We run parcel rounds in a dense town quarter and want a small driverless delivery vehicle for the last mile, with a cargo door on each of its four sides. A small vehicle-body workshop will build it. It can trim nothing larger than 2.5 × 1.5 m, and it has no injection moulds or press tools for such numbers.

1. Build five a year.
2. Carry 200 kg of parcels. A loader may kneel in a side bay or on its sill (800 N).
3. Doors open and shut on command within 10 s, stay put without power and can be freed by hand with a key. A closing edge presses with 150 N at most.
4. DL letters (220 × 110 mm) can be posted from either side into a locked space.
5. At most 3.6 m long, 1.7 m wide and 2.1 m high; at most 750 kg empty; at least 90 mm of ground clearance when loaded.
6. The drive is rated 48 V, 3.5 kW. Loaded, it reaches 15 km/h, climbs a 10 % garage ramp, holds there without power, and stops from full speed within 8 m.
7. It turns round between kerbs 11 m apart.
8. One charge covers 25 km with 100 stops in eight hours. It recharges indoors within 10 hours from a 230 V, 16 A socket; any charging gas is dealt with to EN 62485-3.
9. It carries our driving kit (about 250 W):
   - one lidar, 103 mm across and 72 high, with a free view all round
   - four scanners, 70 mm across and 95 high, one facing each way
   - one computer, 220 × 260 × 85 mm
10. Stop buttons within reach of the right-hand kerb, and a radio stop, halt it even if the computer has failed.
11. It works in rain and road splash, with its skin between −10 and 60 °C.
12. The painted body looks smooth and rounded, without visible joints between its panels.

The designer's answer:

## What the round asks of the chassis

I take 580 kg empty, so 780 kg or 7.65 kN loaded, about 1.9 kN a wheel. Potholes count as four times the static load.

- **Ramp:** 7,650 × (0.10 + 0.02 rolling) = 918 N, or 213 N m at a wheel radius of 232 mm.
- **Energy:** rolling takes 153 N × 25 km = 1.1 kWh, and 100 starts take 0.3 kWh. At 70 % efficiency that is 2.0 kWh. The kit adds 250 W × 8 h, about 2.2 kWh through its converter. The day needs 4.2 kWh.

## Main choices

| Question | Chosen | Rejected, and why |
|---|---|---|
| Drive | One motor on a 12:1 transaxle | Two hub motors: each needs over 100 N m on the ramp and its own holding brake |
| Front wheels | Two level arms of equal length | One arm of 215 mm: 50 mm of bump would tilt the wheel by 13° |
| Doors | Swing up on hidden goosenecks | Hinged at an upright edge: a side door 1.33 m wide would reach about 2.0 m from the middle, against 1.54 m |
| Energy | Six 8 V, 150 Ah gel batteries | Lithium: lighter, but needs cell management, and the mass limit doesn't call for it |
| Body | Nine formed panels, bonded and painted as one | A one-piece shell: 3.05 m long, beyond the 2.5 m trimming limit |

The batteries weigh 168 kg. They stand low between the rails, ahead of the rear axle. Electronics lie beside them on a deck, under the side bays' floors. End bays sit over the axles, and a lengthwise divider parts the side bays.

## A welded ladder under a light cage

The frame is mostly 50 × 50 × 3 square tube. Half the batteries' weight, 824 N, lies on 0.79 m of a main rail that spans 1.39 m, centred 0.20 m behind its middle, and bends it by 188 N m at most. With a section modulus of 8.3 cm³ that is about 23 MPa, or 90 MPa in a pothole, against 355. The deck's load, the welds' fatigue and the spine that carries the front arms have yet to be worked out.

Two hoops of 25 × 2 tube carry the roof, doors and lidar. The hoops bolt on, so the floors and electronics go in first.

## A seamless body that may grow

Bonded panels have no joints to absorb heat growth. From the middle to a bumper bracket, 1,275 mm × 90 × 10⁻⁶ × 40 K = 4.6 mm. The bumper brackets therefore slide 7 mm each way on steel sleeves, and the sill and pillar mounts float on rubber bushes, though not yet far enough. Straps behind the seams hold the edges in line. The price is that a damaged panel must be cut out and a new one bonded in.

## What each axis needs and gets

| Axis | Needs | Gets |
|---|---|---|
| Rear wheels, ramp | 213 N m | 145 rated, 400 peak |
| Parking, 10 % | 178 N m | 32 × 12 = 384 N m, spring-applied |
| Rack, standing, straight ahead | 3.2 kN | 4 kN |
| Rack, standing, full lock | 4.2 kN | 4 kN |
| Side door | About 66 N m without its strut (estimate, to be tested) | 1,000 N × 73 mm = 73 N m |

The ramp is short-time work; rated torque alone climbs about 6 %.

A standing front tyre resists with about 0.8 × 1,900 N × 93 mm = 141 N m, where 93 mm = √(204²/8 + 58.5²), from the tyre's width and its distance from the kingpin. At full lock the steering levers are 53 and 90 mm, so 141/0.053 + 141/0.090 = 4.2 kN. The vehicle must therefore roll as it nears full lock: its software must see to that, or the rack needs a stronger drive.

Each front pivot is a hardened sleeve clamped in a fork, with greased bronze bushes turning on it. The rear axle hangs on a tubular trailing frame. All four coil-over struts have 80 N/mm springs, 30 mm of bump and 20 mm of droop.

A gas strut should carry part of each door's weight, never all of it, so that no door rises by itself; at 60 °C it pushes 14 % harder, which the weighed doors must still outweigh. A self-locking actuator moves the door 80° at 12°/s, in 6.7 s.

## Materials and processes at five a year

| Pieces | Material | Process, and what it asks |
|---|---|---|
| Frame tubes, lower arms | S355 | Sawn, jig-drilled, welded; straight pieces |
| Arm, upright and knuckle plates | S355, 8 and 10 mm | Laser-cut; the knuckle's bore is reamed afterwards |
| Hoops | S235 tube | Bent to one radius of 200 mm |
| Shell, doors, surrounds, fascias | ABS, 2.5 to 4 mm | Thermoformed and routed; each leaves its tool in one direction |
| Pods, housings, cowls, mounts | PA12 | Powder-printed; free curves without tools |
| Floors, bulkheads, divider, mail bins | 5052 aluminium, 2 to 5 mm | Laser-cut, some folded |
| Liners, splash guards | ABS, 3 mm | Routed flat |
| Pivot sleeves | 42CrMo4 | Turned, hardened, ground |
| Pivot bushes | Phosphor bronze | Turned |
| Hubs | C45 | Turned; stud seats reamed |
| Dome; scanner and turret windows | Acrylic | Formed; cut and bent hot |

Bought in are the transaxle, motor, rack, struts, actuators, latches, lamps, batteries, wheels and most electrics.

## Seeing, stopping and wiring

The lidar's base stands at 1,738 mm, above the collar's rim at 1,735, inside an acrylic dome that passes infrared. The scanners sit in pods at nose, tail and sills.

The stop buttons, radio stop and a watchdog open a safety relay. It applies the rear drums through the brake driver's fail-safe input, disables traction and then drops the contactor. Steering keeps its power.

Traction cables are 25 mm². Signal leads run mostly on the other side of the batteries. Looms pass the guards in grommets, climb the right-hand hoop legs to the roof, and loop at the door hinges. Brake cables bend at 85 mm or more.

## Building and servicing

1. Weld and coat the frame; fit guards and liners.
2. Hang the front corners, steering and rear axle.
3. Fit the deck, batteries and floors.
4. Bolt on the cage; hang the door frames.
5. Bond, fill and paint the shell; add lamps and pods.
6. Fit the turret, door skins and wheels; set toe at the turnbuckle tie rods.

Lids in the side bays open over the electrics. A knob under the left sill cuts the battery. Wheel discs snap off to reach the nuts.

## Check against the brief

| Target | Verdict |
|---|---|
| Five a year | Met: no moulds or press tools for injection or stamping; forming tools only for the skins and the dome; the largest panel, the roof, lies within 2.1 × 1.3 m |
| 200 kg; 800 N knee | Floors laid out for 2,000 N spread over them; a lid reaches about 130 MPa under a knee (estimate). The plastic sill spans 1.4 m between its mounts; its stress under 800 N has yet to be worked out. Both to be tested |
| Doors in 10 s, hold, hand release | Time and hold met: 6.7 s, self-locking. The key frees the latches; the drives' clutches must also slip when a door is pushed against the locked screw, at a hand force still to be set |
| 150 N at the edge | Driver set to 100 N; to be tested |
| DL letters | Slot 294 × 54 mm, but only about 106 mm between flap and hatch for a 110 mm letter, which must tip in; to be tested |
| 3.6 × 1.7 × 2.1 m | Met: 3.19 × 1.54 × 1.83 m over pods and dome |
| 750 kg empty | 580 kg estimated; to be weighed |
| 90 mm clearance | With an even load, 125 mm less 20 mm of settling = 105 mm, which leaves 15 mm for the tyres' squash, to be measured; with all of it over one axle, to be tested |
| 48 V, 3.5 kW; 15 km/h | Met: 220 rpm gives 19 km/h |
| 10 % ramp, and hold | Torque met at peak, 400 against 213 N m, but for how long the motor's short-time rating must show; hold met |
| Stop in 8 m | Only the rear wheels brake, and need about 320 N m between them from 19 km/h, or 400 if the actuator takes 0.3 s to apply them; the drums' torque to be confirmed and the stop tested |
| 11 m between kerbs | Met: about 9.3 m over the tyres |
| 25 km round | 4.2 kWh of about 5.8 usable; to be tested, also at −10 °C, where gel batteries give less |
| 10 h recharge | 4.2 kWh / 0.72 kW = 5.8 h plus the slow finish; to be tested |
| Charging gas | The fan is good for 30 m³/h where 2 are asked, but the electrics' bay has no air inlet from outside in the model yet, only loom notches from the shut side bays: see step 3 below |
| Driving kit | All units have seats, and the lidar stands above the collar; its loss through the dome is to be tested. The fan runs only off the charger, so the bay's heat on the road must be worked out |
| Stop without the computer | Met by circuit, with two buttons 0.99 m up in the right-hand pillars; to be proved on the vehicle |
| Rain, splash, heat | At 60 °C the shell grows by 720 × 90 × 10⁻⁶ × 40 K = 2.6 mm lengthwise at the sill and pillar mounts, slightly more than their 2.5 mm of float, and from the bolted roof saddles down to the sill mounts by 1,385 × 90 × 10⁻⁶ × 40 K = 5.0 mm, against 0.5 mm of float: not met until step 2 below is done; this and the sealing to be tested |
| No visible panel joints | The shell's seams are filled and painted over; that they stay unseen through heat and cold is to be tested once step 2 is done. The dark door surrounds and fascias show their edges, on which the buyer must decide |

To be done next. The model that follows has none of these changes yet, and all three hold up its release:

1. An open side door carries its mail bin 1.46 m above the ground, at head height. The bin, the steel ribs beside it and the door's lower cross tube, except where the latch grips it, must be padded; a head-impact trial must prove the padding and the door's bare edge, 1.52 m up, and the padding's weight counts against the actuator's 73 N m.
2. The sill and pillar mounts must float in every direction by the shell's growth, 2.6 mm lengthwise and up to 5.0 mm upright, plus the frame's tolerance; so must the bumper brackets upright, by 1,010 × 90 × 10⁻⁶ × 40 K = 3.6 mm. The strength left in them has to be worked out.
3. The electrics' bay must get an air inlet from outside, sized to EN 62485-3 and shielded from splash.

Weak spots still open:
- The divider's foot reaches 18.5 mm over the left battery row, and its lowest rib 19.5 mm over the right one. Between foot and floor rail 171 mm remain for a battery 183 mm wide, so the left row can't pass there: once the three hold-down bolts between the rows are drawn out downward, with the vehicle raised, it must follow the right row out, under the divider. All batteries must be tipped out past the rib; this needs trying on the first vehicle and, failing that, a removable foot and a higher rib.
- The wheel's cover ring clears the tyre wall by only about 3 mm; it must be cut back if a loaded tyre bulges further.
- The linkage sensor also reads suspension travel, so it can only reveal a broken linkage, and only on the left; the right wheel needs its own sensor, which isn't in the model yet.
- The bumper bolts' mild-steel crush tubes limit preload to 20 kN; the tightening torque must be set to suit.

design.py (build123d, millimetres) builds the pieces and their assembly, and ends with product, the parts list, where each made piece names the folder of its shop programs. Part 1 of 6:

FILE: design.py
"""Driverless delivery vehicle: a formed egg shell with four cargo doors on a 48 V cart chassis.

x points to the vehicle's left, y to its rear, z up; the origin is on the floor, midway between the axles.
Pieces of the body are drawn for the front or the left, and turned half round for the rear or the right.
"""
import math
from collections import namedtuple
from contextlib import contextmanager
from functools import cache

from build123d import *
from build123d.topology.shape_core import SkipClean


# ---------------------------------------------------------------- sizes: wheels
AXLE_Y, HALF_TRACK = 1050, 440
TYRE_R, TYRE_W, RIM_R, RIM_W = 232, 204, 127, 152
SIDEWALL_RIB = (200, 2.5)  # its radius on the tyre, and its own
TREAD_PITCHES, GROOVES, GROOVE_W, GROOVE_DEPTH, ZIGZAG = 36, (-78, -48, -16, 16, 48, 78), 5, 5, 7
RING_R, DISC_R, COVER_FACE = 159, 139, 108

# ---------------------------------------------------------------- sizes: shell
# Water lines of the shell: height, half width, half length, and how round the plan is across and along.
HULL = (
    (180, 622, 1439, 0.96, 0.48),
    (450, 678, 1523, 0.86, 0.39),
    (750, 700, 1465, 0.80, 0.38),
    (1050, 684, 1321, 0.78, 0.43),
    (1350, 621, 1020, 0.77, 0.55),
    (1661, 0, 0, 0.73, 0.72),
)
SKIN, DOOR_WALL, TRIM_WALL, BOND = 4, 3, 2.5, 0.12  # walls and adhesive gap
# The seamless shell is formed as nine panels that fit the router, then bonded, filled and painted as one
WAIST_SEAM, ROOF_SEAM, SEAM_GAP = 450, 1390, 0.16
PILLAR_DRAW = 24  # degrees from the side toward the nose in which a pillar leaves its tool
# Straps back the seams and hold their edges in line. About an upright axis at y: height and bearings of the lower edge, and of the upper.
Strap = namedtuple("Strap", "y lower upper")
STRAP_T = 3
SILL_STRAP, BUMPER_STRAP = Strap(-700, (425, 78, 104), (475, 73, 94)), Strap(-700, (425, 20, 45), (475, 26, 50))
END_ROOF_STRAP, SIDE_ROOF_STRAP = Strap(-400, (1372, 35, 60), (1408, 28, 60)), Strap(-400, (1372, 61, 87), (1408, 61, 94))
# Controls are sunk into the two right-hand pillars, where a hand reaches them from the kerb
FRONT_CONTROLS, REAR_CONTROLS = {"Stop button": 990}, {"Stop button": 990, "Key switch": 890, "Release lock": 790}
CONTROLS_AT, CONTROL_MOUTH, CONTROL_DEPTH, CONTROL_WALL = -555, 48, 54, 5
INLET_AT = (560, 320)  # in the right sill, under the floor, so that no mains lead enters a cargo bay
ARCH_R, SILL_Z, CHIN_Z, CHIN_TIP = 270, 180, 241, (415, 185)
ARCH_FLARE = 22  # the front arches open toward the chin, clear of the tyres at full lock and droop

# A door lies in its own plane. crown: rows of (distance up the door, height of the middle line, drop 500 to the side);
# edge and surround: radii about the plane's origin, every 20 degrees from the top; land: width of the sealing face.
Door = namedtuple("Door", "plane crown edge surround land lap")
END_SLOPE = 30
SIDE = Door(
    Plane((0, 0, 900), x_dir=(0, 1, 0), z_dir=(1, 0, 0)),
    ((-500, 655, 7), (-250, 688, 13), (0, 697, 20), (270, 661, 27), (540, 551, 33)),
    (535, 542, 565, 591, 623, 675, 668, 568, 485, 466),
    (592, 599, 630, 673, 726, 797, 784, 653, 568, 546),
    (22,) * 10,
    20,
)
END = Door(
    Plane((0, -700, 600), x_dir=(1, 0, 0), z_dir=Vector(0, -1, 0).rotate(Axis.X, -END_SLOPE)),
    ((-500, 631, 160), (-250, 740, 148), (0, 751, 132), (270, 707, 110), (540, 614, 84)),
    (562, 575, 594, 588, 562, 555, 563, 558, 538, 526),
    (635, 640, 650, 639, 606, 598, 610, 606, 580, 564),
    (22, 22, 22, 22, 22, 21, 13, 5, 5, 5),
    10,
)
BEVEL_W, BEVEL_H, BEVEL_BULGE, LAND_DEPTH, DOOR_GAP, CREASE = 24, 10, 0.5, 7, 4, 6
DOOR_FOOT = ((300, 36), (800, 10))  # a door's forming tool: heights, and how far it stands beyond the trim line there
SEAL_AT, SEAL_W, SEAL_H = 4, 8, 9
BROW = (-284, 49, 450)  # lower edge of an end door: its middle, and its drop at that distance to the side
# A cowl behind each fascia: its land below and above the door's edge, its shelf's depth, its dip under the latch and that dip's reach
COWL_LAND, COWL_SHELF, COWL_DIP, COWL_T, COWL_FOOT, COWL_SPLIT, COWL_END = (-16, 14), 80, (45, 200), 3, 15, 150, 470
RECESS_AT, RECESS_FLOOR, RECESS_FLANK, RECESS_BLEND = -62, 688, 50, 0.6
RECESS = (130, 135, 160, 207, 272, 295, 214, 140, 111, 104)
SLOT_V, SLOT_H, SLOT_R = -93, 54, 12
SHORT_SLOT, LONG_SLOT = (-166, 152), (95, 294)  # middle and length
DIMPLE_V, DIMPLE_R, DIMPLE_DEPTH, DIMPLE_LIP = 12, 39, 22, 25
CAMERA_D, SIDE_CAMERA_V = 14, 437
HOOD_AT, HOOD_W, HOOD_PORT = (0, -1068, 1324), 50, (462, 24, 56)
GRIP_V, GRIP_W, GRIP_H, GRIP_RIM = -192, 130, 94, 9

# Lamps: distance from the middle, height, radius of the mouth, radius of the lamp, and how far out its face stands.
Lamp = namedtuple("Lamp", "x z mouth r face")
MAIN_LAMP, AMBER_LAMP, STOP_LAMP = Lamp(270, 594, 63, 47, 1430), Lamp(372, 598, 32, 27, 1398), Lamp(194, 521, 32, 27, 1458)
REVERSE_LAMP = Lamp(0, 331, 50, 27, 1484)
LAMP_DEPTH, CUP_WALL = 26, 3
LENS_BEADS, LENS_BEAD_R, LENS_BEAD_CIRCLE = 24, 3.5, 31

# Scanner pods, each about its window's axis at the window's lower edge, with x pointing outward.
END_POD = Plane((0, -1544, 530), x_dir=(0, -1, 0), z_dir=(0, 0, 1))
SIDE_POD = Plane((722, 0, 254), x_dir=(1, 0, 0), z_dir=(0, 0, 1))
POD_R, PANE_H, PANE_BACK, PANE_T, PANE_LAP, PANE_CORNER = 50, 115, 24, 2, 5, 10
POD_CHIN, POD_BROW, BEAD_W, BEAD_H, BEAD_LIFT, BEAD_ROUND = 15, 17, 136, 204, 8, 6
POD_DISH = (10, 46, PANE_H + POD_BROW + 4)  # in the brow of an end pod: its middle, diameter and floor
SCANNER_D, SCANNER_H, SCANNER_HOLES = 70, 95, 44
CABLE_PORT = 16

COLLAR_R, COLLAR_TOP_R, COLLAR_BORE, COLLAR_TOP = 114, 110, 106, 1735
EYE_Z, EYE_W, EYE_H = 1694, 152, 43
EYE_PANE = (COLLAR_BORE - 0.2, EYE_H + 14, 110)  # radius, height, angle
DOME_R, DOME_WALL, ROOF_PORT = 102, 3, 190
COLLAR_POSTS, COLLAR_POST_D, COLLAR_POST_H, COLLAR_LEDGE = 86, 14, 30, 97

TUBE, TUBE_WALL, LIGHT, LIGHT_WALL, VENT = 50, 3, 25, 2, 4
RAIL_X, LOW_Z, MID_Z, TOP_Z, CROSS_Y, END_Y = 225, 190, 435, 565, 720, 1275
LOW_REACH, TOP_REACH, END_REACH, SPINE_END, GUSSET_Y, CHEEK_TOP = 555, 630, 400, 1140, 860, 315
HALF = TUBE / 2
DECK_Z, FLOOR_Z, UNDER_Z, BAY_Z, INNER_Y, WALL_Y = LOW_Z + HALF, MID_Z + HALF, TOP_Z - HALF, TOP_Z + HALF, CROSS_Y - HALF, CROSS_Y + HALF
OUTRIGGER, OUTRIGGER_SCREWS, DECK_OUTRIGGERS, FLOOR_OUTRIGGERS = 330, (290, 550), (-330, 330), (-620, -70, 0, 70, 620)
BAY_OUTRIGGER, LID_T = 1020, 5  # over each wheel; the lids over the batteries span their opening free
M5, PANEL_HOLE, PILOT, RIVET_HOLE, RIVET_L = 5, 5.5, 3.8, 7, 12  # tapped; clear; for an ST4.8 tapping screw; for an M5 rivet nut
LID_SCREWS, LINER_SCREWS, GUARD_SCREWS, BAY_SCREWS, BAY_CORNER = (40, 620), (300, 490), (350, 520), (850, 1150), 360
SILL_BOLT, FOOT_BOLTS, FOOT_T, CRUSH_D = 530, (540, 610), 6, 16
PLUG_FLOAT, PLUG_CORNER, PLUG_H, MOUNT_BUSH_D, SADDLE_SET = 2.5, 4, TUBE - 2 * TUBE_WALL - 1, 24, 3
CORE_L = TUBE - 2 * TUBE_WALL - 0.2  # a mount's steel core takes its bolt's pull from wall to wall, and leaves the plug free
BUMPER_BOLTS, BUMPER_FLANGE, BUMPER_WEB, BUMPER_PAD = (290, 340), PLUG_H, 24, (70, 330, 415)  # pad: its width, lower and upper edge
BUMPER_FLOAT, BUMPER_WASHER = 7, (30, 10.5, 2.5)  # each way: 4.5 for the shell's growth in the sun, the rest for the frame's tolerance
BUMPER_SLEEVE_L = BUMPER_FLANGE + 2 * BUMPER_FLOAT
HOOP_X, HOOP_Z, HOOP_R, HOOP_SCREWS, ROOF_RAIL_X = 575, 1400, 200, (680, 1150), 190
BOW_Z, SADDLE_BOLTS, SADDLE_Z = 1600, (-110, 110), 1575
# The lidar stands in the dome, with all its beams above the collar; a camera under it looks ahead through the collar's window.
TURRET_Z, LIDAR_Z, LIDAR_D, LIDAR_H, LIDAR_DOWELS, LIDAR_BOLT_R = 1655, 1738, 103, 72, 89, 64
ROAD_CAMERA, ROAD_LENS = (44, 60, 58), (30, 45)
SPACER_D, SPACER_H, SPACER_WALL = 12, 50, 2.5
SHEET, THIN_SHEET, PLATE, THICK_PLATE, LUG_T = 3, 2, 6, 8, 5
LID_X, WING_X, WING_Y, PANEL_GAP, SEAL_GAP, LOOM_PORT, CABLE_HOLE, LEAD_PORT = 240, 645, 61, 2, 3, 30, 20, 14
STRIP, STRIP_SQUEEZE = 10, 3  # sponge under the deck
LATCH_LEAD, END_LEAD, RISER, RISER_NOTCH = (606, 6), (8, -1316), (630, 665), 40
BAY_TIP, BAY_SLOT = (412, 454, 1378, 1400), 72  # a bay floor's corner beside the lamps: across and along; the slot for the latch's bracket
GUARD_PORTS, END_LOOM, AXLE_LOOM = ((-45, 290), (0, 290), (45, 290)), (110, 280), (-152, 300)
FAN, FAN_T, FAN_SCREWS, FAN_Z, GRILLE = 80, 25, 71.5, 405, 6
DIVIDER_TOP, DIVIDER_SCREWS, DIVIDER_FLANGE = 1380, (630, 860, 1100, 1340), 40
DIVIDER_RIBS, RIB_SCREWS, RIB_TUBE, RIB_L = (620, 950, 1290), (-690, -345, 0, 345, 690), 30, 1440
WALL_GAP, WALL_PORT = 9, (622, 720)  # bulkheads and divider end so far from the shell; the pillars' leads pass a bulkhead there
# A mail bin, in its door's plane: its back, its lower and upper edge, the front of its floor, sides and top, and its screws.
BIN_BACK, BIN_LOW, BIN_HIGH, BIN_FRONT, BIN_SCREWS = 563, -277, -33, (687, 682, 679), (-240, -80)
HATCH, HATCH_RIM = (330, 170), 10
MUD_FLAP = (632, 149)

# ---------------------------------------------------------------- sizes: running gear
# Each front wheel hangs on two level arms of one length, so that it stays upright; its tie rod is as long, so that it keeps its toe.
PIVOT_X, UPRIGHT_X, KINGPIN_X, ARM_RISE, ARM_END, PIVOT_GRIP, EAR_GAP = 70, 285, 385, 110, 22, 120, 64
ARM_L, STRUT_WINDOW = UPRIGHT_X - PIVOT_X, (26, 138, 42)  # in an upper arm: its ends and half its width
BLOCK_SET = 5  # a kingpin's block stands so far inward, clear of the spindle's head at full lock
CASTER_TRAIL = 20  # the kingpins stand so far ahead of the wheels, which therefore centre themselves
ARM_Y = AXLE_Y + CASTER_TRAIL
# At each pivot a bolt clamps a ground sleeve between the two plates of a fork, and the bushes turn on that sleeve.
BOSS_D, BUSH_FLANGE, END_PLAY, PIVOT_PLAY, PIVOT_D, PIVOT_SEAT, EYE_D = 32, 3, 0.8, 0.6, 20, 25, 16
PIVOT_BOLT, PIVOT_HOLE, GREASE_WAY = 12, 12.2, 3
BUFFER_D, BUFFER_H, BUFFER_GAP, STOP_BAR_AT, STOP_BAR_L = 42, 32, 14, 85, PIVOT_GRIP + 10
LUG_H, LUG_LAP, LUG_GRIP = 73, 45, TUBE + 2 * LUG_T
STRUT_L, STRUT_BUMP, STRUT_DROOP, STRUT_FOOT_X, STRUT_Y, SPRING_SEAT, SPRING_L, SPRING_D, SPRING_WIRE = 263, 30, 20, 186, 935, 68, 150, 72, 10
STRUT_LEAN = 20  # the rear struts lean forward, clear of the motor at full bump
STRUT_TOP_Z, STRUT_FOOT_Z = UNDER_Z - LUG_H + LUG_LAP, TYRE_R + HALF + LUG_H - LUG_LAP
STRUT_TOP_X = STRUT_FOOT_X - math.sqrt(STRUT_L**2 - (STRUT_TOP_Z - STRUT_FOOT_Z) ** 2)
# Along a wheel's axis, from the wheel's middle outward. Bearings are 30205, seals 35 x 52 x 7; studs are 4 x M12 x 1.5 on a 101.6 circle.
BACK_PLATE, BACK_T, BEARINGS, BEARING_W, BEARING_D, SPINDLE_D, SPINDLE_FLATS = -15, 10, (5, 48), 16.25, 52, 25, 30
CONE_W, CUP_W, BEARING_PLAY, SHIM = 15, 13, 0.05, (35, 25, 0.3)  # widths to ISO 355; the shim is chosen from 0.1 to 0.5 for this end play
AXLE_WASHER = (37, 21, 3)  # ISO 7089 M20
HUB_SEAL_D, HUB_SEAL_W, CAP_SEAT, CAP_L, STUD_SEAT, STUD_L, STUD_PITCH, NUT_BOSS, NUT_CONE = 35, 7, 6, 31, 13, 40, 1.5, 3, 19
HUB_FACE, HUB_D, FLANGE_D, FLANGE_T, STUD_CIRCLE, WEB_T, COVER_POSTS, POST_SEAT = 28, 70, 130, 10, 101.6, 4, 95, 8
DRUM_R, REAR_HUB, SPLINES, SPLINE_CORE, SPLINE_W = 80, (-16, 38), 6, 21, 5  # splines 6 x 21 x 25 to ISO 14
# Steering. Arm ends are measured from the kingpin: inward, and to the rear.
STEER_ARM, RACK_Y, RACK_BALL, RACK_TRAVEL, RACK_HALF, PINION_Y, PINION_TURN = (15, 90), -960, 160, 44, 62, 17, 432
EAR_Z = TYRE_R + EAR_GAP / 2
RACK_Z, TOWER_Z, TOWER_BOLTS, RACK_BOLTS, SWITCH_AT, SHAFT_D, COUPLING_L = EAR_Z + THICK_PLATE / 2, 305, 62, 36, (108, 33), 14, 44
RACK_D, RACK_TUBE_D, RACK_COLLAR, RACK_FLAG = 20, 30, (26, 4), (10, 22)  # collar: diameter and width; flag: width and reach
BELLOWS, BELLOWS_D, BELLOWS_WALL, BELLOWS_FOLDS, BELLOWS_NECK = (50, 143), (33, 44), 1.2, 9, 18  # its ends, and its folds' diameters
CUFF, CLIP = (8, 2), (5, 0.6)  # width and wall
COUPLING_D, COUPLING_SCREWS, SHAFT_KEY, LINK_POST_D, LINK_POST_THREAD = 34, (11, COUPLING_L - 11), 5, 12, 12  # key to DIN 6885
SENSOR_ARM, SENSOR_Y, SENSOR_CRANK, SENSOR_SCREWS, LINK_Z = (45, 60), -1090, 100, ((20, 14), (-20, -14)), 135
# A ball joint: its rod's thread, ball, neck, length of the stud's thread and of the socket's shank. The link's are to DIN 71802.
Ball = namedtuple("Ball", "thread d neck stud shank")
TIE_BALL, LINK_BALL = Ball(14, 25, 23, 18, 55), Ball(5, 8, 9, 6, 22)
TAPER_D, TAPER_L, TAPER, TAPER_EYE, TAPER_THREAD, TIE_NECK, TIE_HOUSING = 16, 14, 1 / 10, 26, 12, 14, 34  # a tie-rod end's stud and seat
TIE_FLATS, TIE_THREAD, TIE_RELIEF = 17, 38, (11, 7)  # a tie rod's hexagon, the length of each thread, and the groove behind it
BOOT_STRETCH = 0.7  # a rubber boot's bore, under the stud or pole that it grips
TRAIL, BRACE_D, TRAIL_Z, TRAIL_END = 42, 25, 149, 1216
TRAIL_PIVOT, TRAIL_CROSSES, U_BOLT_X, U_BOLT_D = 790, (860, 1160), 38, 10
SEAT_Z = TRAIL_Z + TRAIL / 2 + PLATE
AXLE_TUBE_R, CASE_X, MOTOR_RISE, FIRST_STAGE, FINAL_STAGE = 28, (-171, -61), 165, (21, 63), (21, 84)  # pitch radii
MOTOR_D, MOTOR_L, MOTOR_BOLT_R, BRAKE_D, BRAKE_L, BRAKE_BOLT_R, MOTOR_SHAFT, ENCODER_L, ENCODER_SCREWS = 140, 188, 83, 150, 55, 66, 19, 22, 48
CAM_Z, LEVER_X, LEVER_L, BRAKE_STROKE, EQUALISER_Y, EQUALISER_W, CABLE_STOP_Y = 52, 316, 70, 40, -420, 90, -350

# ---------------------------------------------------------------- sizes: door gear
# In an upright plane across the door (outward, up). leg: bearing of the gooseneck's leg; cheek: where the fixed
# plate's face lies across the door; stack: whether arm and strut lie outside (1) or inside (-1) of it; strut, drive: their bearings from the leg.
# A gas strut on one arm carries the door's weight; an actuator on the other opens it, holds it and shuts it.
Hinge = namedtuple("Hinge", "door plane pivot leg cheek stack shoes bars strut drive")
SIDE_HINGE = Hinge(SIDE, Plane.XZ, (450, 1500), -143, 283, 1, (300, -315), (200, -368), -20, -47)
END_HINGE = Hinge(END, Plane((0, 0, 0), x_dir=(0, -1, 0), z_dir=(-1, 0, 0)), (800, 1440), -120, ROOF_RAIL_X - LIGHT / 2 - PLATE, -1, (350, -140), (250, -215), -50, -50)
DOOR_SWING, NECK_R, ARM_W, RIB_DEPTH, BAR_D, PIN_D, HINGE_FLANGE, HINGE_SEAT = 80, 245, 30, 31, 12, 10, 3.8, 14
DOOR_STOP_R, GAS_CRANK, GAS_L, GAS_STROKE, GAS_SPARE, GAS_EYE = 55, 100, 280, 140, 3, 20
DOOR_BAR_D, DOOR_BAR_RIM = 25, 7  # the cross tubes keep a door from twisting; the lower one is its striker
DRIVE_TUBE_D, DRIVE_ROD_D, DRIVE_MOTOR, DRIVE_SPARE = 28, 16, (34, 33, 120), 5  # motor: diameter, distance from the tube, and end
SHOE_L, SHOE_W, SHOE_SCREWS = 70, 30, (-18, 18)
LATCH_SWING, LATCH_PIVOT, LATCH_SCREWS, LATCH_SET, LATCH_BITE, LATCH_RAMP = 40, -42, ((-69, -18), (-29, -18)), 2.5, 12, 0.2
FLAP_SWING, FLAP_T, FLAP_LAP, FLAP_HINGE, FLAP_ARM, FLAP_PIN = 70, 1, 6, (SLOT_V + SLOT_H / 2 + 9, 680), 5, 3

# ---------------------------------------------------------------- sizes: electrics
BATTERY, BATTERY_X, BATTERY_ROWS, TRAY_Z, TIE_RODS = (183, 264, 283), 102, (-64.5, 200, 464.5), 130, (-130, 200, 530)  # the largest of BCI size GC8
BATTERY_PLAY, TRAY_PAD = 3.5, (360, 40, 5)  # all round the pack; sponge strips take it up
# A unit on the deck: its middle, its width, length and height, and the number of its sockets.
Unit = namedtuple("Unit", "x y w l h sockets")
CONTROLLER, CONTACTOR, FUSE_BOX = Unit(430, 520, 165, 230, 70, 10), Unit(420, 330, 60, 85, 70, 4), Unit(400, 120, 90, 290, 50, 9)
PRECHARGE = Unit(515, 240, 60, 110, 40, 3)
DISCONNECT, CONVERTER, CHARGER = Unit(530, 70, 70, 70, 75, 2), Unit(430, -150, 125, 200, 55, 2), Unit(430, -510, 180, 280, 85, 5)
COMPUTER, NETWORK_SWITCH, ROUTER = Unit(-430, 510, 220, 260, 85, 8), Unit(-500, 190, 90, 200, 40, 8), Unit(-350, 200, 75, 100, 30, 3)
BACKUP_BATTERY, INERTIAL_UNIT = Unit(-430, -590, 98, 151, 95, 1), Unit(0, 650, 60, 45, 25, 1)
STEERING_DRIVER, BRAKE_DRIVER, ACTUATOR = Unit(-140, -590, 80, 130, 35, 7), Unit(140, -590, 70, 100, 30, 4), Unit(0, -580, 60, 190, 60, 1)
DIN_AT, DIN_L, DIN_SCREWS = (-430, -370), 220, (-100, 100)  # top-hat rail 35 x 7.5 to EN 60715
SAFETY_RELAY, FUSE_BLOCK = Unit(-490, -370, 45, 110, 95, 11), Unit(-400, -370, 90, 110, 55, 11)
BOARD_AT, BOARD, BOARD_HOLES, BOARD_LIFT = (-430, -130), (130, 100, 1.6), (120, 90), 5
BOARD_HOOD, COVER_EAR, KNOB_D = Unit(*BOARD_AT, BOARD[0] + 10, BOARD[1] + 10, 45, 0), 11, 40
JUNCTION, ROOF_SWITCH, JUNCTION_X, JUNCTION_SCREWS, EARTH_STUD = (110, 40, 32), (110, 110, 35), END_LOOM[0], 130, (550, -420)
STATION_SCREWS, GLAND_L = 48, 8
BOARD_PLUGS = ((-58, 32, 14), (14, 23, 5), (-47, -40, 8), (-22, -40, 8), (22, -40, 8), (48, -40, 8))  # supply, computer, left, nose, tail, right


# ================================================================ surfaces
def sin(degrees):
    return math.sin(math.radians(degrees))


def cos(degrees):
    return math.cos(math.radians(degrees))


def steps(start, end, count):
    return [start + (end - start) * k / (count - 1) for k in range(count)]


def fair(stations, values):
    """The fair curve through values at their stations."""
    terms = list(values)
    for order in range(1, len(terms)):
        for k in range(len(terms) - 1, order - 1, -1):
            terms[k] = (terms[k] - terms[k - 1]) / (stations[k] - stations[k - order])

    def value(place):
        total = 0
        for station, term in zip(stations[::-1], terms[::-1]):
            total = total * (place - station) + term
        return total

    return value


@cache
def waves(radii):
    n = len(radii) - 1
    ends = [0.5, *[1] * (n - 1), 0.5]
    return [2 / n * ends[j] * sum(e * r * cos(180 * j * k / n) for k, (e, r) in enumerate(zip(ends, radii))) for j in range(n + 1)]


def radius(radii, angle):
    """A symmetric outline through radii at even steps from its top to its bottom."""
    return sum(wave * cos(j * angle) for j, wave in enumerate(waves(radii)))


def polar(r, angle):
    return r * sin(angle), r * cos(angle)


HULL_LINES = [fair([row[0] for row in HULL], [row[k] ** power for row in HULL]) for k, power in ((1, 2), (2, 2), (3, 1), (4, 1))]


def in_hull(x, y, z):
    width, length, across, along = (line(z) for line in HULL_LINES)
    if z >= HULL[-1][0] or width <= 0 or length <= 0:
        return False
    u, v = x * x / width, y * y / length
    return across * u + (1 - across) * u**4 + along * v + (1 - along) * v**6 < 1


def hull_point(start, way):
    """Where a ray from inside leaves the shell."""
    start, way, near, far = tuple(start), tuple(Vector(way).normalized()), 0, 1700
    while far - near > 1e-5:
        middle = (near + far) / 2
        near, far = (middle, far) if in_hull(*(s + w * middle for s, w in zip(start, way))) else (near, middle)
    return Vector(start) + Vector(way) * near


def lifted(surface, u, v, lift):
    """The point of surface(u, v), moved by lift along the normal."""
    point = surface(u, v)
    return point + (surface(u + 0.2, v) - point).cross(surface(u, v + 0.2) - point).normalized() * lift if lift else point


def hull_in(plane):
    """The shell as a height over a plane that lies inside it."""
    return lambda u, v: plane.to_local_coords(hull_point(plane.from_local_coords((u, v, 0)), plane.z_dir))


def dome_of(door):
    """The dome on which a door's edge lies, as a height over the door's plane."""
    height, drop = (fair([row[0] for row in door.crown], [row[k] for row in door.crown]) for k in (1, 2))
    return lambda u, v: Vector(u, v, height(v) - drop(v) * (0.85 * (u / 500) ** 2 + 0.15 * (u / 500) ** 4))


def under(surface, us, vs, lift=0, depth=800):
    """All that lies under a patch of the surface."""
    patch = Shell.make_loft([Wire([curve([lifted(surface, u, v, lift) for v in vs])]) for u in us]).face()
    return Solid.extrude(patch, (0, 0, -depth))


def curve(points, closed=False):
    return Edge.make_spline(points, periodic=closed, parameters=list(range(len(points) + closed)))


def moulding(sections, closed=True):
    """A solid through a row of like sections, with a ruled face for each of their sides."""
    rails = [curve(list(rail), closed) for rail in zip(*sections)]
    faces = [Face.make_surface_from_curves(a, b) for a, b in zip(rails, rails[1:] + rails[:1])]
    caps = [] if closed else [Face(Wire.make_polygon(end)) for end in (sections[0], sections[-1])]
    return Solid(Shell(faces + caps)).fix()


def rounded(before, corner, after, reach):
    """Points of the arc that takes the place of a crease."""
    ends = [corner + (point - corner).normalized() * reach for point in (before, after)]
    return Edge.make_tangent_arc(ends[0], corner - before, ends[1]).positions(steps(0, 1, 5))


def flat(point):
    return Vector(point.X, point.Y, 0)


def ring_face(radii, grow=0, middle=0):
    return Face(Wire([curve([Vector(*polar(radius(radii, a) + grow, a)) + (0, middle) for a in range(180, -180, -10)], True)]))


def bite(plane, points, way):
    """All of a panel's plane that lies beyond a curve in space, in the direction way."""
    line, way = [flat(plane.to_local_coords(p)) for p in points], Vector(way) * 900
    corners = [line[-1], line[-1] + way, line[0] + way, line[0]]
    face = Face(Wire([curve(line), *(Edge.make_line(a, b) for a, b in zip(corners, corners[1:]))]))
    return face if face.normal_at().Z > 0 else -face


def opening(door, start, end):
    """The shell's cut edge under a door's surround, between two angles."""
    hull = hull_in(door.plane)
    return [door.plane.from_local_coords(hull(*polar(radius(door.surround, a) - door.lap + 1, a))) for a in steps(start, end, 19)]


def arch(start, end, flare=0):
    """The edge of the front left wheel arch, between two angles from its top. flare: how far it opens toward the first."""
    rays = zip([ARCH_R + flare * share**3 for share in steps(1, 0, 15)], steps(start, end, 15))
    return [hull_point((0, r * sin(a) - AXLE_Y, TYRE_R + r * cos(a)), (1, 0, 0)) for r, a in rays]


def across(points, signs):
    return [Vector(p.X * signs[0], p.Y * signs[1], p.Z) for p in points]


def wrap(plane, middle, reach):
    """The shell by bearing and height about an upright axis, in a panel's plane."""
    return lambda a, z: plane.to_local_coords(hull_point((0, middle, z), (reach * sin(a), -cos(a), 0)))


def skin_near(plane, point, size, lift=0):
    """The inside of the shell under a small patch, in the coordinates of a plane whose z points outward."""
    hull = hull_in(plane.offset(plane.to_local_coords(Vector(point)).Z - 250))
    u, v, w = plane.to_local_coords(Vector(point))
    return under(lambda a, b: hull(a, b) + (0, 0, w - 250), steps(u - size[0] / 2, u + size[0] / 2, 7), steps(v - size[1] / 2, v + size[1] / 2, 7), lift)


def carved(blank, within=(), less=()):
    """The blank, trimmed to some sculpted solids and cleared of others."""
    with SkipClean(), BuildPart() as piece:
        add(blank, clean=False)
        for solid in within:
            add(solid, clean=False, mode=Mode.INTERSECT)
        for solid in less:
            add(solid, clean=False, mode=Mode.SUBTRACT)
    return piece.part


def formed(outer, inner, trim):
    """A thermoformed skin between two surfaces, routed to its trim line."""
    with BuildPart() as outline:
        extrude(trim, amount=2000, dir=(0, 0, 1))
    return carved(outline.part, [outer], [inner])


# ================================================================ stock and standard parts
X, Y, Z = Vector(1, 0, 0), Vector(0, 1, 0), Vector(0, 0, 1)
BASE = (Align.CENTER, Align.CENTER, Align.MIN)
SIDES = (1, -1)


def at(point, up=Z, along=None):
    return Plane(Vector(point), x_dir=along, z_dir=up).location


def ray(r, degrees):
    return Vector(r * cos(degrees), r * sin(degrees))


def bearing_of(vector):
    return math.degrees(math.atan2(vector.Y, vector.X))


def root(function, low, high):
    rising = function(high) > 0
    while abs(high - low) > 1e-6:
        middle = (low + high) / 2
        low, high = (low, middle) if (function(middle) > 0) == rising else (middle, high)
    return low


def mirrored(half):
    """An outline from its right half."""
    return [*half, *[(-x, *rest) for x, *rest in half[::-1] if x]]


def outline(corners, holes=()):
    """A face from corners (x, y), or (x, y, radius) where they are rounded, with holes (x, y, diameter)."""
    with BuildSketch() as face:
        Polygon(*[corner[:2] for corner in corners], align=None)
        for x, y, r in (corner for corner in corners if len(corner) > 2):
            fillet(face.vertices().sort_by_distance((x, y))[0], r)
        for x, y, d in holes:
            with Locations((x, y)):
                Circle(d / 2, mode=Mode.SUBTRACT)
    found = face.face()
    return found if found.normal_at().Z > 0 else -found


def oblong(left, right, low, high, r=0):
    return [(x, y, r) if r else (x, y) for x, y in ((left, low), (right, low), (right, high), (left, high))]


def plate(thickness, corners, holes=(), windows=()):
    shape, cuts = outline(corners, holes), [outline(window) for window in windows]
    with BuildPart() as piece:
        extrude(shape, amount=thickness)
        for cut in cuts:
            extrude(cut, amount=thickness, mode=Mode.SUBTRACT)
    return piece.part


def turned(*profile):
    """A piece turned about z from corners (diameter, z)."""
    with BuildPart() as piece:
        with BuildSketch(Plane.XZ):
            Polygon(*[(d / 2, z) for d, z in profile], align=None)
        revolve(axis=Axis.Z)
    return piece.part


def sleeve(outside, bore, length, lead=0.5):
    """A plain ring with a lead-in at each end of its bore."""
    return turned((bore + 2 * lead, 0), (outside, 0), (outside, length), (bore + 2 * lead, length), (bore, length - lead), (bore, lead))


def bush(bore, seat, length, flange_d, flange=BUSH_FLANGE):
    """A flanged bush, 0.04 tight in its seat and 0.06 free on its pin; z = 0 is the flange's outer face."""
    d, tight, end = bore + 0.06, seat + 0.04, flange + length
    return turned((d + 1, 0), (flange_d, 0), (flange_d, flange), (tight, flange), (tight, end - 0.5), (tight - 1, end), (d + 1, end), (d, end - 0.5), (d, 0.5))


def on_tube(x, face, size):
    return at((Vector(x) if isinstance(x, tuple) else X * x) + face * size / 2, face)


def box_tube(length, holes=(), size=TUBE, wall=TUBE_WALL):
    """Square tube along x about its middle. holes: (x or (x, y), the face's direction, diameter); all over 7 go right through."""
    with BuildPart() as tube:
        with BuildSketch(Plane.YZ):
            RectangleRounded(size, size, wall)
            Rectangle(size - 2 * wall, size - 2 * wall, mode=Mode.SUBTRACT)
        extrude(amount=length / 2, both=True)
        for x, face, d in holes:
            with Locations(on_tube(x, face, size)):
                Hole(d / 2, depth=size if d > RIVET_HOLE else wall)
    return tube.part


def round_tube(length, d, holes=()):
    """Along x about its middle. holes: (x, diameter), right through along y."""
    with BuildPart() as tube:
        with BuildSketch(Plane.YZ):
            Circle(d / 2)
            Circle(d / 2 - TUBE_WALL, mode=Mode.SUBTRACT)
        extrude(amount=length / 2, both=True)
        for x, bore in holes:
            with Locations(at(X * x, Y)):
                Cylinder(bore / 2, 2 * d, mode=Mode.SUBTRACT)
    return tube.part


def rod(d, length):
    with BuildPart() as piece:
        Cylinder(d / 2, length, align=BASE)
        chamfer(piece.edges().filter_by(GeomType.CIRCLE), 0.5)
    return piece.part


# A folded piece is its flat base and flanges. A flange starts where the base ends, on a line about middle, with the
# base behind it; its corners and holes are measured along that line, and on from the end of the bend.
Flange = namedtuple("Flange", "middle bearing angle corners holes", defaults=((),))
Folded = namedtuple("Folded", "thickness corners holes flanges windows", defaults=((),))


def folded(sheet):
    """All bends have an inside radius of one thickness."""
    t, parts = sheet.thickness, [plate(sheet.thickness, sheet.corners, sheet.holes, sheet.windows)]
    for flange in sheet.flanges:
        edge, start, end = Pos(flange.middle) * Rot(0, 0, flange.bearing - 90), flange.corners[0][0], flange.corners[1][0]
        with BuildPart() as bend:
            with BuildSketch(Plane.XZ):
                with Locations((start, 0)):
                    Rectangle(end - start, t, align=Align.MIN)
            revolve(axis=Axis((0, 0, 2 * t), X), revolution_arc=flange.angle)
        parts += [edge * bend.part, edge * Pos(0, 0, 2 * t) * Rot(flange.angle, 0, 0) * Pos(0, 0, -2 * t) * plate(t, flange.corners, flange.holes)]
    with BuildPart() as piece:
        add(parts)
    return piece.part


ROUND_HEADS = {"ISO4762": {3: (5.5, 3), 4: (7, 4), 5: (8.5, 5), 6: (10, 6), 8: (13, 8)}, "ISO7380": {5: (9.5, 2.75)}, "TAPPING": {4.8: (9.1, 4)}}
HEXAGONS = {5: (8, 3.5, 4.7, 6.2), 8: (13, 5.3, 6.8, 9.2), 10: (16, 6.4, 8.4, 11.4), 12: (18, 7.5, 10.8, 14.4), 14: (21, 8.8, 12.8, 16), 20: (30, 12.5, 18, 24)}
PITCH = {3: 0.5, 4: 0.7, 5: 0.8, 6: 1, 8: 1.25, 10: 1.5, 12: 1.75, 14: 2, 20: 2.5}
SHOULDER_SCREWS = {10: (16, 7, 8, 13)}  # head, its height, thread, its length


def hexagon(flats, height):
    with BuildPart() as piece:
        with BuildSketch():
            RegularPolygon(flats / 2, 6, major_radius=False)
        extrude(amount=height)
        Cone(flats / 2, flats / 2 + 2 * height, height, align=BASE, mode=Mode.INTERSECT)
    return piece.part


def screw(kind, d, length):
    """z = 0 is the face that bears on the work."""
    bolt_head = hexagon(*HEXAGONS[d][:2]) if kind == "ISO4017" else None
    with BuildPart() as piece:
        if bolt_head:
            add(bolt_head)
        else:
            across_head, height = ROUND_HEADS[kind][d]
            Cylinder(across_head / 2, height, align=BASE)
            chamfer(piece.edges().sort_by(Axis.Z)[-1], 0.1 * d if kind == "ISO4762" else height / 2)
        with Locations((0, 0, -length)):
            Cylinder(d / 2, length, align=BASE)
    return piece.part


def nut(kind, d):
    flats, _, plain, locking = HEXAGONS[d]
    blank = hexagon(flats, d / 2 if kind == "ISO4035" else plain)
    with BuildPart() as piece:
        add(blank)
        if kind == "ISO7040":
            Cylinder(flats * 0.46, locking, align=BASE)
        Hole(d / 2)
    return piece.part


def shoulder_screw(d, length):
    """To ISO 7379, its shoulder ground 0.02 under size."""
    head, height, thread, reach = SHOULDER_SCREWS[d]
    return turned((0, height / 2), (d / 2, height / 2), (d / 2, height), (head - 1, height), (head, height - 0.5), (head, 0), (d - 0.02, 0), (d - 0.02, 0.3 - length),
                  (d - 0.6, -length), (thread, -length), (thread, 0.6 - length - reach), (thread - 1.2, -length - reach), (0, -length - reach))


def greased_bolt(grip):
    """Grease goes in at the nipple in its head, and out by a groove in the middle of its grip."""
    head, middle = HEXAGONS[PIVOT_BOLT][1], -grip / 2
    shank, nipple = screw("ISO4017", PIVOT_BOLT, grip + 20), turned((0, head), (7, head), (7, head + 3), (4.5, head + 5), (6.5, head + 8), (4, head + 11), (0, head + 11))
    with BuildPart() as bolt:
        add([shank, nipple])
        with Locations((0, 0, middle)):
            Cylinder(GREASE_WAY / 2, head - middle, align=BASE, mode=Mode.SUBTRACT)
            Cylinder(GREASE_WAY / 2 - 0.5, 2 * PIVOT_BOLT, rotation=(0, 90, 0), mode=Mode.SUBTRACT)
            Torus(PIVOT_BOLT / 2 + 1.5, 2, mode=Mode.SUBTRACT)
    return bolt.part


def ring(outside, bore, height):
    return turned((bore, 0), (outside, 0), (outside, height), (bore, height))


# ================================================================ shell
# Each *_form() gives a panel's outer surface, the surface of its tool and its trim line; all leave the tool along z.
SILL_PLANE, NOSE_PLANE = Plane.YZ, Plane.XZ
PILLAR_PLANE = Plane((0, 0, 0), x_dir=(sin(PILLAR_DRAW), cos(PILLAR_DRAW), 0), z_dir=(cos(PILLAR_DRAW), -sin(PILLAR_DRAW), 0))


def crown(u, v):
    return hull_point((0, 0, 1150), (sin(u) * cos(v), 1.7 * sin(v), cos(u) * cos(v)))


def under_roof(lift):
    return under(crown, steps(-74, 74, 25), steps(-69, 69, 25), lift)


def roof_form():
    side, end = opening(SIDE, -48, 48), opening(END, -42, 42)
    bites = [bite(Plane.XY, across(side, (s, 1)), (s, 0)) for s in (1, -1)] + [bite(Plane.XY, across(end, (1, s)), (0, -s)) for s in (1, -1)]
    with BuildSketch() as trim:
        Rectangle(1300, 2100)
        add(bites, mode=Mode.SUBTRACT)
        Circle(ROOF_PORT / 2, mode=Mode.SUBTRACT)
    caps = [under_roof(lift).split(Plane.XY.offset(ROOF_SEAM + SEAM_GAP + lift)) for lift in (0, -SKIN)]
    return *caps, trim.sketch


def make_roof():
    return formed(*roof_form())


def pillar_form(hand=1, controls=None):
    bites = [bite(PILLAR_PLANE, opening(SIDE, -140, -32), (1, 0)), bite(PILLAR_PLANE, opening(END, 14, 166), (-1, 0)), bite(PILLAR_PLANE, arch(-46, 46), (0, -1))]
    with BuildSketch() as trim:
        with Locations((-680, (WAIST_SEAM + ROOF_SEAM) / 2)):
            Rectangle(1300, ROOF_SEAM - WAIST_SEAM)
        add(bites, mode=Mode.SUBTRACT)
        if controls:
            with Locations(*[(CONTROLS_AT, z) for z in controls.values()]):
                Circle(CONTROL_MOUTH, mode=Mode.SUBTRACT)
    form = *(under(wrap(PILLAR_PLANE, -250, 0.6), steps(0, 90, 31), steps(WAIST_SEAM - 40, ROOF_SEAM + 40, 15), lift) for lift in (0, -SKIN)), trim.sketch
    return form if hand > 0 else tuple(mirror(shape, about=Plane.YZ) for shape in form)


def make_left_pillar():
    return formed(*pillar_form(1))


def make_right_pillar():
    return formed(*pillar_form(-1))


def make_front_switch_pillar():
    return formed(*pillar_form(-1, FRONT_CONTROLS))


def make_rear_switch_pillar():
    return formed(*pillar_form(1, REAR_CONTROLS))


def control_seat(z, hand=1):
    """The floor of a control's cup, in its pillar's plane."""
    return Vector(hand * CONTROLS_AT, z, round(hull_in(PILLAR_PLANE)(CONTROLS_AT, z).Z) - CONTROL_DEPTH)


def cups(plane, seats):
    """A cup behind each mouth; the control's box is screwed to its floor from inside the locked vehicle."""
    skin = skin_near(plane, plane.from_local_coords((seats[0] + seats[-1]) / 2), (160, seats[0].Y - seats[-1].Y + 160), -SKIN - BOND)
    with BuildPart() as housing:
        with Locations(*[seat - Z * CUP_WALL for seat in seats]):
            Cylinder(CONTROL_MOUTH + CONTROL_WALL, 2 * CONTROL_DEPTH, align=BASE)
        with Locations(*seats):
            Cylinder(CONTROL_MOUTH - 0.5, 2 * CONTROL_DEPTH, align=BASE, mode=Mode.SUBTRACT)
            Hole(LEAD_PORT / 2, depth=CUP_WALL)
            with GridLocations(STATION_SCREWS, 0, 2, 1):
                Hole(PANEL_HOLE / 2, depth=CUP_WALL)
    return carved(housing.part, [skin])


def switch_housing(hand, controls):
    piece = cups(PILLAR_PLANE, [control_seat(z) for z in controls.values()])
    return piece if hand > 0 else mirror(piece, about=Plane.YZ)


def inlet_seat():
    return Vector(*INLET_AT, round(hull_in(SILL_PLANE)(*INLET_AT).Z) - CONTROL_DEPTH)


def make_inlet_housing():
    return cups(SILL_PLANE, [inlet_seat()])


def make_front_switch_housing():
    return switch_housing(-1, FRONT_CONTROLS)


def make_rear_switch_housing():
    return switch_housing(1, REAR_CONTROLS)


def strap(seam, hand):
    """Bonded inside a pillar's edge; the next panel is bonded onto the half that stands out."""
    def surface(along, up):
        z, first, last = (low + (high - low) * up / 100 for low, high in zip(seam.lower, seam.upper))
        bearing = first + (last - first) * along / 100
        return hull_point((0, seam.y, z), (sin(bearing), -cos(bearing), 0))

    face = Shell.make_loft([Wire([curve([lifted(surface, along, up, -SKIN - BOND) for up in steps(0, 100, 4)])]) for along in steps(0, 100, 11)]).face()
    inward = surface(50, 50) - lifted(surface, 50, 50, STRAP_T)
    piece = Solid.extrude(face, inward)
    return piece if hand > 0 else mirror(piece, about=Plane.YZ)


def make_left_sill_strap():
    return strap(SILL_STRAP, 1)


def make_right_sill_strap():
    return strap(SILL_STRAP, -1)


def make_left_bumper_strap():
    return strap(BUMPER_STRAP, 1)


def make_right_bumper_strap():
    return strap(BUMPER_STRAP, -1)


def make_left_end_strap():
    return strap(END_ROOF_STRAP, 1)


def make_right_end_strap():
    return strap(END_ROOF_STRAP, -1)


def make_left_side_strap():
    return strap(SIDE_ROOF_STRAP, 1)


def make_right_side_strap():
    return strap(SIDE_ROOF_STRAP, -1)


def sill_form(inlet=False):
    door = bite(SILL_PLANE, opening(SIDE, 120, 240), (0, 1))
    with BuildSketch() as trim:
        with Locations((0, SILL_Z)):
            Rectangle(2 * (AXLE_Y - 120), WAIST_SEAM - SEAM_GAP - SILL_Z, align=(Align.CENTER, Align.MIN))
        add(door, mode=Mode.SUBTRACT)
        with Locations((AXLE_Y, TYRE_R), (-AXLE_Y, TYRE_R)):
            Circle(ARCH_R, mode=Mode.SUBTRACT)
        with Locations((0, SIDE_POD.origin.Z + 35)):
            Circle(CABLE_PORT / 2, mode=Mode.SUBTRACT)
        if inlet:
            with Locations(INLET_AT):
                Circle(CONTROL_MOUTH, mode=Mode.SUBTRACT)
    return *(under(hull_in(SILL_PLANE), steps(-960, 960, 17), steps(SILL_Z - 30, WAIST_SEAM + 30, 7), lift) for lift in (0, -SKIN)), trim.sketch


def make_sill():
    return formed(*sill_form())


def make_inlet_sill():
    return formed(*sill_form(inlet=True))


def bumper_form(lamp=None, flare=0):
    tip, low = CHIN_TIP
    bites = [bite(NOSE_PLANE, across(arch(-105, -28, flare), (s, 1)), (s, 0)) for s in (1, -1)] + [bite(NOSE_PLANE, opening(END, 142, 218), (0, 1))]
    with BuildSketch() as trim:
        with BuildLine():
            ThreePointArc((-tip, low), (0, CHIN_Z), (tip, low))
            Polyline((tip, low), (tip + 220, low), (tip + 220, WAIST_SEAM - SEAM_GAP), (-tip - 220, WAIST_SEAM - SEAM_GAP), (-tip - 220, low), (-tip, low))
        make_face()
        add(bites, mode=Mode.SUBTRACT)
        if lamp:
            with Locations((lamp.x, lamp.z)):
                Circle(lamp.mouth, mode=Mode.SUBTRACT)
    return *(under(wrap(NOSE_PLANE, -1000, 1), steps(-76, 76, 31), steps(low - 30, WAIST_SEAM + 30, 7), lift) for lift in (0, -SKIN)), trim.sketch


def make_front_bumper():
    return formed(*bumper_form(flare=ARCH_FLARE))


def make_rear_bumper():
    return formed(*bumper_form(REVERSE_LAMP))


# ================================================================ door surrounds and seals
def surround_line(door, angle):
    """Across a surround's underside: the flange on the shell, the crease, the slope and the sealing land."""
    hull, dome = hull_in(door.plane), dome_of(door)
    outer, edge = radius(door.surround, angle), radius(door.edge, angle)
    rim, flange, crease = (lifted(hull, *polar(outer - k, angle), BOND + (0.35 if k else 0.05)) for k in (0, door.lap, door.lap + CREASE))
    foot, lip = (lifted(dome, *polar(edge + k, angle), -LAND_DEPTH - TRIM_WALL) for k in (DOOR_GAP + TRIM_WALL, -radius(door.land, angle)))
    return [rim, *rounded(flange, crease, foot, (crease - flange).length), *rounded(crease, foot, lip, DOOR_GAP + TRIM_WALL), lip]


def thickened(line, angle, wall):
    """The other side of a wall along line(angle), mitred at its creases and cut along z at both ends."""
    here, before, after = line(angle), line(angle - 0.2), line(angle + 0.2)
    normals = [(after[k] + after[k + 1] - before[k] - before[k + 1]).cross(here[k] - here[k + 1]).normalized() for k in range(len(here) - 1)]
    mitres = [(a + b) / (1 + a.dot(b)) for a, b in zip(normals, normals[1:])]
    return [p + m * wall for p, m in zip(here, [Vector(0, 0, 1 / normals[0].Z), *mitres, Vector(0, 0, 1 / normals[-1].Z)])]


ROUND = range(0, 360, 5)


def surround(door):
    line = cache(lambda angle: surround_line(door, angle))
    ring = moulding([line(a) + thickened(line, a, TRIM_WALL)[::-1] for a in ROUND])
    with BuildPart() as trim:
        add(ring)
    return trim.part


def make_side_surround():
    return surround(SIDE)


def make_end_surround():
    return surround(END)


def door_seal(door, spot, reach):
    """Bulb on the land, along spot(place, distance inward); its ends leave a gap to drain. Its hollow is left off"""
    sections = []
    for place in steps(-reach, reach, 61):
        outer, inner, top = (lifted(dome_of(door), *spot(place, SEAL_AT + k), h - LAND_DEPTH) for k, h in ((-SEAL_W / 2, 0.1), (SEAL_W / 2, 0.1), (0, SEAL_H)))
        wide = (outer - inner) * 0.3
        sections.append([inner, outer, top + wide + (inner + outer - top * 2) * 0.12, top - wide])
    return moulding(sections, closed=False)


def round_edge(door):
    return lambda angle, inward: polar(radius(door.edge, angle) - inward, angle)


def along_brow(u, inward):
    return -u, brow(u) + inward


def make_side_seal():
    return door_seal(SIDE, round_edge(SIDE), 178)


def make_end_seal():
    return door_seal(END, round_edge(END), 125)

def make_brow_seal():
    return door_seal(END, along_brow, 440)


# ================================================================ doors
BROW_PLACES = steps(-600, 600, 15)


def brow(u):
    return BROW[0] - BROW[1] * (u / BROW[2]) ** 2


def below_brow(gap):
    return bite(Plane.XY, [Vector(u, brow(u) - gap) for u in BROW_PLACES], (0, -1))


def bevel(door, spot, places, lift, closed):
    """What the bevel takes off a door along spot(place, distance inward)."""
    def shoulder(inward, place):
        share = inward / BEVEL_W
        return lifted(dome_of(door), *spot(place, inward), BEVEL_H * share * (1 + BEVEL_BULGE * (1 - max(share, 0))))

    rails = [Wire([curve([lifted(shoulder, k * BEVEL_W, place, lift) for place in places], closed)]) for k in steps(-2.6, 1.4, 6)]
    return Solid.extrude(Shell.make_loft(rails).face(), (0, 0, 120))


def door_blank(door, lift, apron=False):
    """A door's crowned face with its bevel, lift above the outside, on a drafted foot."""
    half = max(door.edge) + 50
    face = under(dome_of(door), steps(-half, half, 11), steps(-580, 630, 11), BEVEL_H + lift)
    edge = bevel(door, round_edge(door), ROUND, lift, True)
    foot = [(z, run_out + lift / 2) for z, run_out in DOOR_FOOT]
    with BuildPart() as blank:
        loft([Pos(0, 0, z) * ring_face(door.edge, k) for z, k in foot], ruled=True)
        if apron:
            loft([Pos(0, 0, z) * below_brow(k) for z, k in foot], ruled=True, mode=Mode.SUBTRACT)
    return carved(blank.part, [face], [edge])


def recess(lift):
    """The dish round a side door's letter slots, which blends into its floor and into the crown, and the camera's dimple."""
    def flank(share, angle):
        def spot(out):
            return Vector(*polar(radius(RECESS, angle) + out, angle)) + (0, RECESS_AT)

        depth = dome_of(SIDE)(*tuple(spot(RECESS_FLANK))[:2]).Z + BEVEL_H - RECESS_FLOOR
        return spot(share * RECESS_FLANK) + (0, 0, RECESS_FLOOR + lift + depth * (share - RECESS_BLEND * sin(360 * share) / math.tau))

    rails = [[flank(share, angle) for angle in range(0, 360, 10)] for share in steps(0, 1.2, 7)]
    floor, *slope, lid = (curve(rail, True) for rail in [*rails, [flat(p) + (0, 0, RECESS_FLOOR + 40) for p in rails[-1]]])
    faces = [Shell.make_loft([Wire([rail]) for rail in (floor, *slope)]).face(), Face.make_surface_from_curves(slope[-1], lid), Face(Wire([floor])), Face(Wire([lid]))]
    with BuildPart() as dish:
        add(Solid(Shell(faces)).fix())
        with Locations((0, DIMPLE_V, RECESS_FLOOR + lift * 1.2 - DIMPLE_DEPTH)):
            Cone(CAMERA_D / 2 - 1, DIMPLE_R + 3, DIMPLE_DEPTH + 2, align=BASE)
        fillet(dish.edges().filter_by(GeomType.CIRCLE).sort_by(Axis.Z)[-1], DIMPLE_LIP + lift)
    return dish.part


def side_door_form():
    sides = [carved(door_blank(SIDE, lift), less=[recess(lift)]) for lift in (0, -DOOR_WALL)]
    line = ring_face(SIDE.edge)
    with BuildSketch() as trim:
        add(line)
        for middle, length in (SHORT_SLOT, LONG_SLOT):
            with Locations((middle, SLOT_V)):
                RectangleRounded(length, SLOT_H, SLOT_R, mode=Mode.SUBTRACT)
        with Locations((0, DIMPLE_V), (0, SIDE_CAMERA_V)):
            Circle(CAMERA_D / 2 + 0.05, mode=Mode.SUBTRACT)
    return *sides, trim.sketch


def make_side_door():
    return formed(*side_door_form())


def end_door_form(grip=False):
    sides = [carved(door_blank(END, lift, apron=True), less=[bevel(END, along_brow, BROW_PLACES, lift, False)]) for lift in (0, -DOOR_WALL)]
    line, below = ring_face(END.edge), below_brow(0)
    with BuildSketch() as trim:
        add(line)
        add(below, mode=Mode.SUBTRACT)
        with Locations((0, HOOD_PORT[0])):
            SlotOverall(HOOD_PORT[2], HOOD_PORT[1], rotation=90, mode=Mode.SUBTRACT)
        if grip:
            with Locations((0, GRIP_V)):
                RectangleRounded(GRIP_W - 2 * GRIP_RIM + 1, GRIP_H - 2 * GRIP_RIM + 1, 6, mode=Mode.SUBTRACT)
    return *sides, trim.sketch


def make_front_door():
    return formed(*end_door_form())


def make_rear_door():
    return formed(*end_door_form(grip=True))


def door_near(door, u, v, size, lift):
    """What lies under a small patch of a door's outer face, moved by lift, in the door's plane."""
    return under(dome_of(door), steps(u - size, u + size, 6), steps(v - size, v + size, 6), BEVEL_H + lift, depth=300)


def make_camera_hood():
    """About the camera's face, in the vehicle's directions."""
    skin = Pos(-Vector(HOOD_AT)) * END.plane.location * door_near(END, 0, HOOD_PORT[0], 130, BOND)
    with BuildPart() as hood:
        with BuildSketch(Plane.XZ):
            with Locations((0, -12)):
                SlotOverall(80, HOOD_W, rotation=90)
        extrude(amount=-100)
        fillet(hood.faces().sort_by(Axis.Y)[0].edges(), 6)
        Cylinder(CAMERA_D / 2 + 0.05, 80, rotation=(90, 0, 0), mode=Mode.SUBTRACT)
    return carved(hood.part, less=[skin])


def make_door_grip():
    """Flush pull of the rear door: a rim on the skin, and a pocket with a plate to hook the fingers under."""
    top, seat, face, back = (door_near(END, 0, GRIP_V, 90, lift) for lift in (3, BOND, 1, -3))
    width, height = GRIP_W - 2 * GRIP_RIM, GRIP_H - 2 * GRIP_RIM
    level = Plane((0, GRIP_V, dome_of(END)(0, GRIP_V).Z - 22))
    with BuildPart() as plate:
        with BuildSketch(level):
            with Locations((0, 15)):
                Rectangle(width - 4, 36)
        extrude(amount=60)
        add(face, mode=Mode.INTERSECT)
        add(back, mode=Mode.SUBTRACT)
    with BuildPart() as grip:
        with BuildSketch(level):
            RectangleRounded(GRIP_W, GRIP_H, 8)
        extrude(amount=60)
        add(seat, mode=Mode.SUBTRACT)
        with BuildSketch(level):
            RectangleRounded(width, height, 6)
        extrude(amount=60)
        add(top, mode=Mode.INTERSECT)
        with BuildSketch(level.offset(3)):
            RectangleRounded(width - 8, height - 8, 3)
        extrude(amount=60, mode=Mode.SUBTRACT)
        add(plate.part)
    return grip.part


# ================================================================ fascias and lamps
def nose(u, v):
    return NOSE_PLANE.to_local_coords(END.plane.from_local_coords(dome_of(END)(u, v)))


def fascia_under(lift):
    """Under the fascia's outer face, moved by lift, in the nose's plane."""
    return under(nose, steps(-520, 520, 11), steps(-570, -230, 7), SKIN + BOND + 0.05 - LAND_DEPTH + lift, depth=400)


def fascia_form(lamps):
    dome = dome_of(END)
    lower = [END.plane.from_local_coords(dome(*polar(radius(END.edge, a), a))) for a in steps(116, 244, 27)]
    upper = [END.plane.from_local_coords(dome(u, brow(u) - DOOR_GAP)) for u in steps(-520, 520, 15)]
    keep, door = bite(NOSE_PLANE, lower, (0, 1)), bite(NOSE_PLANE, upper, (0, 1))
    with BuildSketch() as trim:
        add(keep)
        add(door, mode=Mode.SUBTRACT)
        for lamp in lamps:
            with Locations((lamp.x, lamp.z), (-lamp.x, lamp.z)):
                Circle(lamp.mouth, mode=Mode.SUBTRACT)
        with Locations((0, END_POD.origin.Z + 90)):
            Circle(CABLE_PORT / 2, mode=Mode.SUBTRACT)
    return fascia_under(0), fascia_under(-SKIN), trim.sketch.faces().sort_by(Axis.Y)[0]


FRONT_LAMPS, REAR_LAMPS = (MAIN_LAMP, AMBER_LAMP), (MAIN_LAMP, AMBER_LAMP, STOP_LAMP)


def make_front_fascia():
    return formed(*fascia_form(FRONT_LAMPS))


def make_rear_fascia():
    return formed(*fascia_form(REAR_LAMPS))


def cowl_land(u, rise, depth=0):
    """A point of the land under an end door's lower edge, in the vehicle's axes."""
    point = dome_of(END)(u, brow(u) + rise)
    slant = (lifted(dome_of(END), point.X, point.Y, 1) - point).Z
    return END.plane.from_local_coords(point - Z * (LAND_DEPTH + depth) / slant)


def cowl_knee(u):
    """Where the shelf turns down into the wall."""
    start, (dip, reach) = cowl_land(u, 0), COWL_DIP
    return Vector(u, start.Y + COWL_SHELF, max(start.Z - dip * max(1 - (u / reach) ** 2, 0) ** 2, BAY_Z + SHEET + 4 * COWL_T))


def cowl(start, end):
    """The end wall of a cargo bay, bonded behind the fascia: it shuts the lamps' backs off from the load, and carries the door's lower seal.
    Its foot stands in soft sealant on the floor, so that the shell stays free to grow."""
    (low, high), floor, t, sections = COWL_LAND, BAY_Z + SHEET + BOND, COWL_T, []
    for u in steps(start, end, 17):
        knee = cowl_knee(u)
        foot = [Vector(u, knee.Y + y, floor + z) for y, z in ((0, t), (COWL_FOOT, t), (COWL_FOOT, -t), (-t, -t))]
        sections.append([cowl_land(u, low), cowl_land(u, 0), cowl_land(u, high), cowl_land(u, high, t), cowl_land(u, t, t), knee, *foot, knee - (0, t, t), cowl_land(u, -1, t), cowl_land(u, low, t)])
    mouth = ring_face(tuple(edge - land for edge, land in zip(END.edge, END.land)), -6)
    with BuildPart() as room:
        extrude(END.plane * mouth, amount=900, dir=END.plane.z_dir)
        split(bisect_by=Plane.XY.offset(floor))
        for lamp in FRONT_LAMPS:
            with Locations(*[at((s * lamp.x, LAMP_DEPTH + 2 * CUP_WALL - lamp.face, lamp.z), -Y) for s in SIDES]):
                Cylinder(lamp.mouth + CUP_WALL + 1, 200, align=BASE, mode=Mode.SUBTRACT)
    return carved(moulding(sections, closed=False), [room.part])


def make_middle_cowl():
    return cowl(-COWL_SPLIT, COWL_SPLIT)


def make_left_cowl():
    return cowl(COWL_SPLIT + SEAM_GAP, COWL_END)


def make_right_cowl():
    return mirror(make_left_cowl(), about=Plane.YZ)
